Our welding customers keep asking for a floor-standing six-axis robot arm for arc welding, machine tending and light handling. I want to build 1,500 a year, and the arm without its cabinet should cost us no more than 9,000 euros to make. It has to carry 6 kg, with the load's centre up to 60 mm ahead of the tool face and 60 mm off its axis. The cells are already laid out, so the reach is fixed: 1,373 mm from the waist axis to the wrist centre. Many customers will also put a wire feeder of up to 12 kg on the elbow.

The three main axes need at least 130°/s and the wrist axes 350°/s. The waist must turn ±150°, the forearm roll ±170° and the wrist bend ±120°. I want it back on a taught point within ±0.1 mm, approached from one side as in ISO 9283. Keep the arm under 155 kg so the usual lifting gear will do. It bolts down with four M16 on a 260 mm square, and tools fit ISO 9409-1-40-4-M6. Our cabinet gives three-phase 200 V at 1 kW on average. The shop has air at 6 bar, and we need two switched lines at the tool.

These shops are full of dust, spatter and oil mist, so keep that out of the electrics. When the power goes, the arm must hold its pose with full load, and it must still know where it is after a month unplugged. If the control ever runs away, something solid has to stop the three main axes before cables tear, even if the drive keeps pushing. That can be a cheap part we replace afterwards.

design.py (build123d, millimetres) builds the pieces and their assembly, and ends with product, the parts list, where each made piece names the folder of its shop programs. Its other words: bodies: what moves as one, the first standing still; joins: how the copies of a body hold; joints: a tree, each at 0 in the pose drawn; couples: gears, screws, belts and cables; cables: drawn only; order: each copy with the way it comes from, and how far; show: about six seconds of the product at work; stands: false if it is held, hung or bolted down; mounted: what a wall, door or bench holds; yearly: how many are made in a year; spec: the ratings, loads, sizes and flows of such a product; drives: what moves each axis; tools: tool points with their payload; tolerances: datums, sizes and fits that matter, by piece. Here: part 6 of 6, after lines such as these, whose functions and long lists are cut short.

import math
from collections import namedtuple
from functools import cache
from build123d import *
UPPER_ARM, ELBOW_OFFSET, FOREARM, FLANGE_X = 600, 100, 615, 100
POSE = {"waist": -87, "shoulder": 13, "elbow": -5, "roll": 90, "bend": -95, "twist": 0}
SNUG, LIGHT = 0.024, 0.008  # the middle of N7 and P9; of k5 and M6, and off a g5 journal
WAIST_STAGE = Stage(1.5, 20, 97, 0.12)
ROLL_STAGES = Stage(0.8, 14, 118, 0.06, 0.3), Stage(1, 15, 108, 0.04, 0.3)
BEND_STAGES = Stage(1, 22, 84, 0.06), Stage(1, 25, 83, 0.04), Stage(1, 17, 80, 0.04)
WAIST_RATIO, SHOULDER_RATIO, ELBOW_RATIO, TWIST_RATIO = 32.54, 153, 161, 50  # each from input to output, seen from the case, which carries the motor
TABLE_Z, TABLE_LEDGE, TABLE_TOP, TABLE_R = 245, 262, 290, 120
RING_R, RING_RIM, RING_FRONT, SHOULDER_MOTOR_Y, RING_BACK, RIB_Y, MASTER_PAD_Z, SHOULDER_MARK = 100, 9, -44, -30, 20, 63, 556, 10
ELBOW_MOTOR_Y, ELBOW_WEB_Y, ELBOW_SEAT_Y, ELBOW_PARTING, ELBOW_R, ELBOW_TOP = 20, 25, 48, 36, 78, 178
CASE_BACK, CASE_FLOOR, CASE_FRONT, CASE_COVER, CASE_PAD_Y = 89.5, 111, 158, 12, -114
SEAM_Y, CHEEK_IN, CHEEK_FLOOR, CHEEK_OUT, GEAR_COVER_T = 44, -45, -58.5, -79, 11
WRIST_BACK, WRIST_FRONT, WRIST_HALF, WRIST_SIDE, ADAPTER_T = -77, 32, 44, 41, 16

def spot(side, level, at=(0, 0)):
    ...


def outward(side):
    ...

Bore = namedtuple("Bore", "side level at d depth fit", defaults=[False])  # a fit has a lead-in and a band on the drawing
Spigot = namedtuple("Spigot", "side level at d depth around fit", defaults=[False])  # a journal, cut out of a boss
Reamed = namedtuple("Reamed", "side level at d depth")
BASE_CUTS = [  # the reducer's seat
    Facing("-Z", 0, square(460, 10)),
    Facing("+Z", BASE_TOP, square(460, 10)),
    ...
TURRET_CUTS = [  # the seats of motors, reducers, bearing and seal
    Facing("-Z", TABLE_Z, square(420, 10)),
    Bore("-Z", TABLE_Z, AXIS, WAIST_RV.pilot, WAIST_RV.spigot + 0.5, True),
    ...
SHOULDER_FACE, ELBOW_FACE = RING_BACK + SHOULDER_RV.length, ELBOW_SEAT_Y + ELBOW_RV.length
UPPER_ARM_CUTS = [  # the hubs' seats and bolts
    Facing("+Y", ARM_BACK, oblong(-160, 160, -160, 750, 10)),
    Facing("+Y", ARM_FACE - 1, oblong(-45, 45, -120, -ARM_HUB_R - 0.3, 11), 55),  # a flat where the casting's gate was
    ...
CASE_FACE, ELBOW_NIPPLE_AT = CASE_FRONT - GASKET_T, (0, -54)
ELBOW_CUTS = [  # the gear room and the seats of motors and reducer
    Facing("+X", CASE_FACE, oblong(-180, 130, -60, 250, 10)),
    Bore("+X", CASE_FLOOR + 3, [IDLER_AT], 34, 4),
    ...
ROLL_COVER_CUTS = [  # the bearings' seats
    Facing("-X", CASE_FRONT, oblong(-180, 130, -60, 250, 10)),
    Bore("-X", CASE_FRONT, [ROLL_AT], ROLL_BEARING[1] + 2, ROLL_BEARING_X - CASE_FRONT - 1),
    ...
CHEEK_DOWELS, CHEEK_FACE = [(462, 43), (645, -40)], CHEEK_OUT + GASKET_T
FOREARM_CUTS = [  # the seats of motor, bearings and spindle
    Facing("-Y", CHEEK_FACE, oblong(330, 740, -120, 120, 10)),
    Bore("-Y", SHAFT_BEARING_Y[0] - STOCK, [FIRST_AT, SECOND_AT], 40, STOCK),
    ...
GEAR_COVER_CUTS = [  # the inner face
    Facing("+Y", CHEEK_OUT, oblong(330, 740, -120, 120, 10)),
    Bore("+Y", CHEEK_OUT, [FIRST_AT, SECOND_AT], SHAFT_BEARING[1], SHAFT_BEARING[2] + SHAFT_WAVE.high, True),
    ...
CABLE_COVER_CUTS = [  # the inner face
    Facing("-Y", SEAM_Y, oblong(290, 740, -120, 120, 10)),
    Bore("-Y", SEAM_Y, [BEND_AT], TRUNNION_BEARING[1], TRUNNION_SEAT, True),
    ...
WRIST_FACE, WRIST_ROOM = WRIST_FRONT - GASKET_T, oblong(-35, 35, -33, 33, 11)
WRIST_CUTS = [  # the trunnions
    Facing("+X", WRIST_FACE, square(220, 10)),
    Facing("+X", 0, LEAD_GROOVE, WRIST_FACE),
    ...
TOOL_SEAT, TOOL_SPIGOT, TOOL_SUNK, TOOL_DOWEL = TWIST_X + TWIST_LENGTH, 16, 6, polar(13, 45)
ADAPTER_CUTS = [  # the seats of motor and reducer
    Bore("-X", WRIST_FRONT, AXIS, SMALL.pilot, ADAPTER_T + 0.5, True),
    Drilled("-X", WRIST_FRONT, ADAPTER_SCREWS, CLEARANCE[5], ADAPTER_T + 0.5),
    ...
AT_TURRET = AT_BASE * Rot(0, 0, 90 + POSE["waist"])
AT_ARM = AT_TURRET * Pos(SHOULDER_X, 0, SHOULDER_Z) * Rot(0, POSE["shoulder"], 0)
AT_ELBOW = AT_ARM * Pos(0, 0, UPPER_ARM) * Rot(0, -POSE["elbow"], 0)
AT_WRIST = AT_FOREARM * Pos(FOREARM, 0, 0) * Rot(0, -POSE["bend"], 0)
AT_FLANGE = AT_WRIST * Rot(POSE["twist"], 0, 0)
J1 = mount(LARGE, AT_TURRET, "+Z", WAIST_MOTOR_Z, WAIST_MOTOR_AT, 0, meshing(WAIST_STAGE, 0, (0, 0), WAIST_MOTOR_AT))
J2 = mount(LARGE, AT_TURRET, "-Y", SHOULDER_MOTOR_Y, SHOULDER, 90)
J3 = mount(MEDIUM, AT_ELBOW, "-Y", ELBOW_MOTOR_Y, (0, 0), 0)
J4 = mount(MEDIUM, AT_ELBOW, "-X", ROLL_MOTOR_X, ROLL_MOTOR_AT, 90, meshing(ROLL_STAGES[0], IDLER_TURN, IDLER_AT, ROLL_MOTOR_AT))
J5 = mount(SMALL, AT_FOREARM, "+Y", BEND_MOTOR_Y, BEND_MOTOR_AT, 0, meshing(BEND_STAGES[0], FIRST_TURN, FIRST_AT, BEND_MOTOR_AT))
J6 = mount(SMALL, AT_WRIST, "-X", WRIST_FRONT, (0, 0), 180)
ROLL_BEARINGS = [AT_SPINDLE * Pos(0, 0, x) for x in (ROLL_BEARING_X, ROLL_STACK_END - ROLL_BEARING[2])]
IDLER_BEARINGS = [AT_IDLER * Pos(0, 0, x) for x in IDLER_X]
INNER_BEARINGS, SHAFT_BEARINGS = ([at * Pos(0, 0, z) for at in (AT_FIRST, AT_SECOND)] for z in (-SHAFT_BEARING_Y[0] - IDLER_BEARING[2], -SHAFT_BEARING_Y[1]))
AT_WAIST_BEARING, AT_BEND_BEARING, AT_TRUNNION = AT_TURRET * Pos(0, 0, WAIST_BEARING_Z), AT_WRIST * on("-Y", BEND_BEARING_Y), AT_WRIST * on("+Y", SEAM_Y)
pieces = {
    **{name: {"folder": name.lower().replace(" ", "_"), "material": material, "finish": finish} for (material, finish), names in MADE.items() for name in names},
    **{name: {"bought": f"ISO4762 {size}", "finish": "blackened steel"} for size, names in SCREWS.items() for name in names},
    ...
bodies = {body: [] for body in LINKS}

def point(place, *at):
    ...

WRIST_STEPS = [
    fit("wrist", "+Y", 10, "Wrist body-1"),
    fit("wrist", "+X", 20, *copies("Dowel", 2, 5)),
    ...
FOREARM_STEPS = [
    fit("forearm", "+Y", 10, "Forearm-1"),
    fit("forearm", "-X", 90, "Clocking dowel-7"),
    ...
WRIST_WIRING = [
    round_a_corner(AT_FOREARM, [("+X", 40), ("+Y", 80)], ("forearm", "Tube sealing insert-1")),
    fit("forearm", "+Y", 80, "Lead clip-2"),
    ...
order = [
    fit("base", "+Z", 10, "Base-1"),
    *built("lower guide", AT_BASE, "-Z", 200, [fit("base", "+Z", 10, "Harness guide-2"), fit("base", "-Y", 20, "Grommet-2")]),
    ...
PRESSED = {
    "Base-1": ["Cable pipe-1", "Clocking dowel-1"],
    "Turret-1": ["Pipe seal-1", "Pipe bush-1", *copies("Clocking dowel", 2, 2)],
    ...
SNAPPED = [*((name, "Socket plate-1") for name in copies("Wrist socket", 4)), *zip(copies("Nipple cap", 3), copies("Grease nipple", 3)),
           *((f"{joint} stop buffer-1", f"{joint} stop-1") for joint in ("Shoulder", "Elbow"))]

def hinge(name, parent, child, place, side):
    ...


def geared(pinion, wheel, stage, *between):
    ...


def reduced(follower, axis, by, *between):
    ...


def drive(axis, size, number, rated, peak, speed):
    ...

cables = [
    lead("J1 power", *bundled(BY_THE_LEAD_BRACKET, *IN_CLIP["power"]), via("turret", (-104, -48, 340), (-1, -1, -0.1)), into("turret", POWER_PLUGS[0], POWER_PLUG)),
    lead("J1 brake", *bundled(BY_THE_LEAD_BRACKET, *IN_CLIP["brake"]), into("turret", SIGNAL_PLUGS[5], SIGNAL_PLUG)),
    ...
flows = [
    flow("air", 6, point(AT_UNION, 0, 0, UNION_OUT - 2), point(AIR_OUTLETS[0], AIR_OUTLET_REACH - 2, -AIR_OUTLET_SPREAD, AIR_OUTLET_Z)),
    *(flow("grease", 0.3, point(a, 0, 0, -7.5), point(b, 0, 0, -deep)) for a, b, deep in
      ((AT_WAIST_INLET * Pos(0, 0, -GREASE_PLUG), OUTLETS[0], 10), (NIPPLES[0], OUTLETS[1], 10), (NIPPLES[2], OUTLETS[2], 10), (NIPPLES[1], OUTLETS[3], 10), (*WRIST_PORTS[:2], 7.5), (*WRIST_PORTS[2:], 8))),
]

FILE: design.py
def band(cut):
    """H7, but for the seats that are drawn at the middle of their band: N7 and M6 bores, and journals."""
    if isinstance(cut, Spigot):
        return "js7"
    return {SNUG: "JS7", LIGHT: "JS6"}.get(round(-cut.d % 1, 3), "H7")


def held_close(seat, position, *cuts):
    """A drawing's bands: the joint face is the datum, and every fit and dowel hole keeps its size and position; the large pilots get 0.05 at least."""
    fits = [cut for cut in cuts if isinstance(cut, Reamed) or isinstance(cut, (Bore, Spigot)) and cut.fit]
    features = [{"at": list(spot(cut.side, cut.level, at) - outward(cut.side) * cut.depth / 2), "d": cut.d, "size": band(cut),
                 "position": max(position, 0.05) if cut.d > 100 else position} for cut in fits for at in cut.at]
    return {"general": "ISO 2768-mK", "datums": [list(seat)], "features": features}


product = {
    "name": "Six-axis industrial robot arm, 6 kg",
    "yearly": 1500,
    "pieces": pieces,
    "bodies": bodies,
    "joins": [[part, seat, "press"] for seat, parts in PRESSED.items() for part in parts] + [[*pair, "snap"] for pair in SNAPPED] + [["Lead tube-1", "Roll spindle-1", "glue"]],
    "joints": [
        hinge("waist", "base", "turret", AT_TURRET * Pos(0, 0, TABLE_Z), "+Z"),
        hinge("shoulder", "turret", "upper arm", AT_ARM * Pos(0, RING_BACK, 0), "+Y"),
        hinge("elbow", "upper arm", "elbow", AT_ELBOW * Pos(0, ELBOW_SEAT_Y, 0), "-Y"),
        hinge("roll", "elbow", "forearm", ROLL_BEARINGS[1], "+Z"),
        hinge("bend", "forearm", "wrist", AT_WRIST, "-Y"),
        hinge("twist", "wrist", "flange", AT_FLANGE * Pos(TOOL_SEAT, 0, 0), "+X"),
        hinge("waist gear", "turret", "waist gear", AT_WAIST_BEARING, "+Z"),
        hinge("roll idler", "elbow", "roll idler", IDLER_BEARINGS[0], "+Z"),
        hinge("first bend shaft", "forearm", "first bend shaft", INNER_BEARINGS[0], "+Z"),
        hinge("second bend shaft", "forearm", "second bend shaft", INNER_BEARINGS[1], "+Z"),
        hinge("waist rotor", "turret", "waist rotor", J1.rotor, "+Z"),
        *(hinge(f"{axis} rotor", body, f"{axis} rotor", j.shaft, "+Z") for axis, body, j in
          (("shoulder", "turret", J2), ("elbow", "elbow", J3), ("roll", "elbow", J4), ("bend", "forearm", J5), ("twist", "wrist", J6))),
    ],
    "couples": [
        reduced("waist gear", "waist", -WAIST_RATIO, "Waist reducer centre gear-1", "Waist reducer carrier-1"),
        geared("waist rotor", "waist gear", WAIST_STAGE, "Waist pinion-1", "Waist gear wheel-1"),
        reduced("shoulder rotor", "shoulder", SHOULDER_RATIO, "Shoulder reducer input gear-1", "Shoulder reducer output-1"),
        reduced("elbow rotor", "elbow", ELBOW_RATIO, "Elbow reducer input gear-1", "Elbow reducer output-1"),
        geared("roll idler", "roll", ROLL_STAGES[1], "Roll idler shaft-1", "Roll gear wheel-1"),
        geared("roll rotor", "roll idler", ROLL_STAGES[0], "Roll pinion-1", "Roll idler gear-1"),
        geared("second bend shaft", "bend", BEND_STAGES[2], "Second pinion shaft-1", "Bend output gear-1"),
        geared("first bend shaft", "second bend shaft", BEND_STAGES[1], "First pinion shaft-1", "Second bend gear-1"),
        geared("bend rotor", "first bend shaft", BEND_STAGES[0], "Bend pinion-1", "First bend gear-1"),
        reduced("twist rotor", "twist", -TWIST_RATIO, "Wave generator-1", "Flexspline-1"),
    ],
    "drives": [
        drive("waist", "Large", 1, 490, 1225, 150), drive("shoulder", "Large", 2, 412, 1029, 157), drive("elbow", "Medium", 1, 135, 412, 170),
        drive("roll", "Medium", 2, 40, 100, 400), drive("bend", "Small", 1, 25, 60, 400), drive("twist", "Small", 2, 16, 34, 520),
    ],
    "tools": [{"on": "Tool flange-1", "at": point(AT_FLANGE, FLANGE_X, 0, 0), "payload_kg": 6}],
    "cables": cables,
    "order": order,
    "show": [
        {"move": {"waist": -25, "shoulder": -20, "elbow": 5, "roll": -90, "bend": 25, "twist": 0}, "seconds": 1.2},
        {"move": {"waist": -60, "shoulder": 35, "elbow": -5, "roll": -90, "bend": 63, "twist": 180}, "seconds": 1.4},
        {"move": {"waist": 40, "shoulder": -25, "elbow": 25, "roll": -170, "bend": 165, "twist": -200}, "seconds": 2},
        {"move": {axis: 0 for axis in POSE}, "seconds": 1.6},
    ],
    "tolerances": {
        "Base": held_close((0, -140, 0), 0.05, *BASE_CUTS),
        "Turret": held_close((0, 112, TABLE_Z), 0.06, *TURRET_CUTS),
        "Upper arm": held_close((40, SHOULDER_FACE, 20), 0.1, *UPPER_ARM_CUTS),
        "Elbow housing": held_close((CASE_FACE, -90, 30), 0.03, *ELBOW_CUTS),
        "Roll bearing housing": held_close((CASE_FRONT, -90, 30), 0.03, *ROLL_COVER_CUTS),
        "Forearm": held_close((560, CHEEK_FACE, 49), 0.045, *FOREARM_CUTS),
        "Gear cover": held_close((560, CHEEK_OUT, 49), 0.04, *GEAR_COVER_CUTS),
        "Cable cover": held_close((375, SEAM_Y, 0), 0.04, *CABLE_COVER_CUTS),
        "Wrist body": held_close((WRIST_FACE, 0, 38), 0.03, *WRIST_CUTS),
        "Wrist adapter": held_close((WRIST_FRONT, 0, 38), 0.02, *ADAPTER_CUTS),
    },
    "stands": False,
    "mounted": ["Base-1"],
    "spec": {"grams": 138000, "volts": 200, "watts": 1000, "mates": [["Tool flange-1", "PCD 40"]], "flows": flows},
}
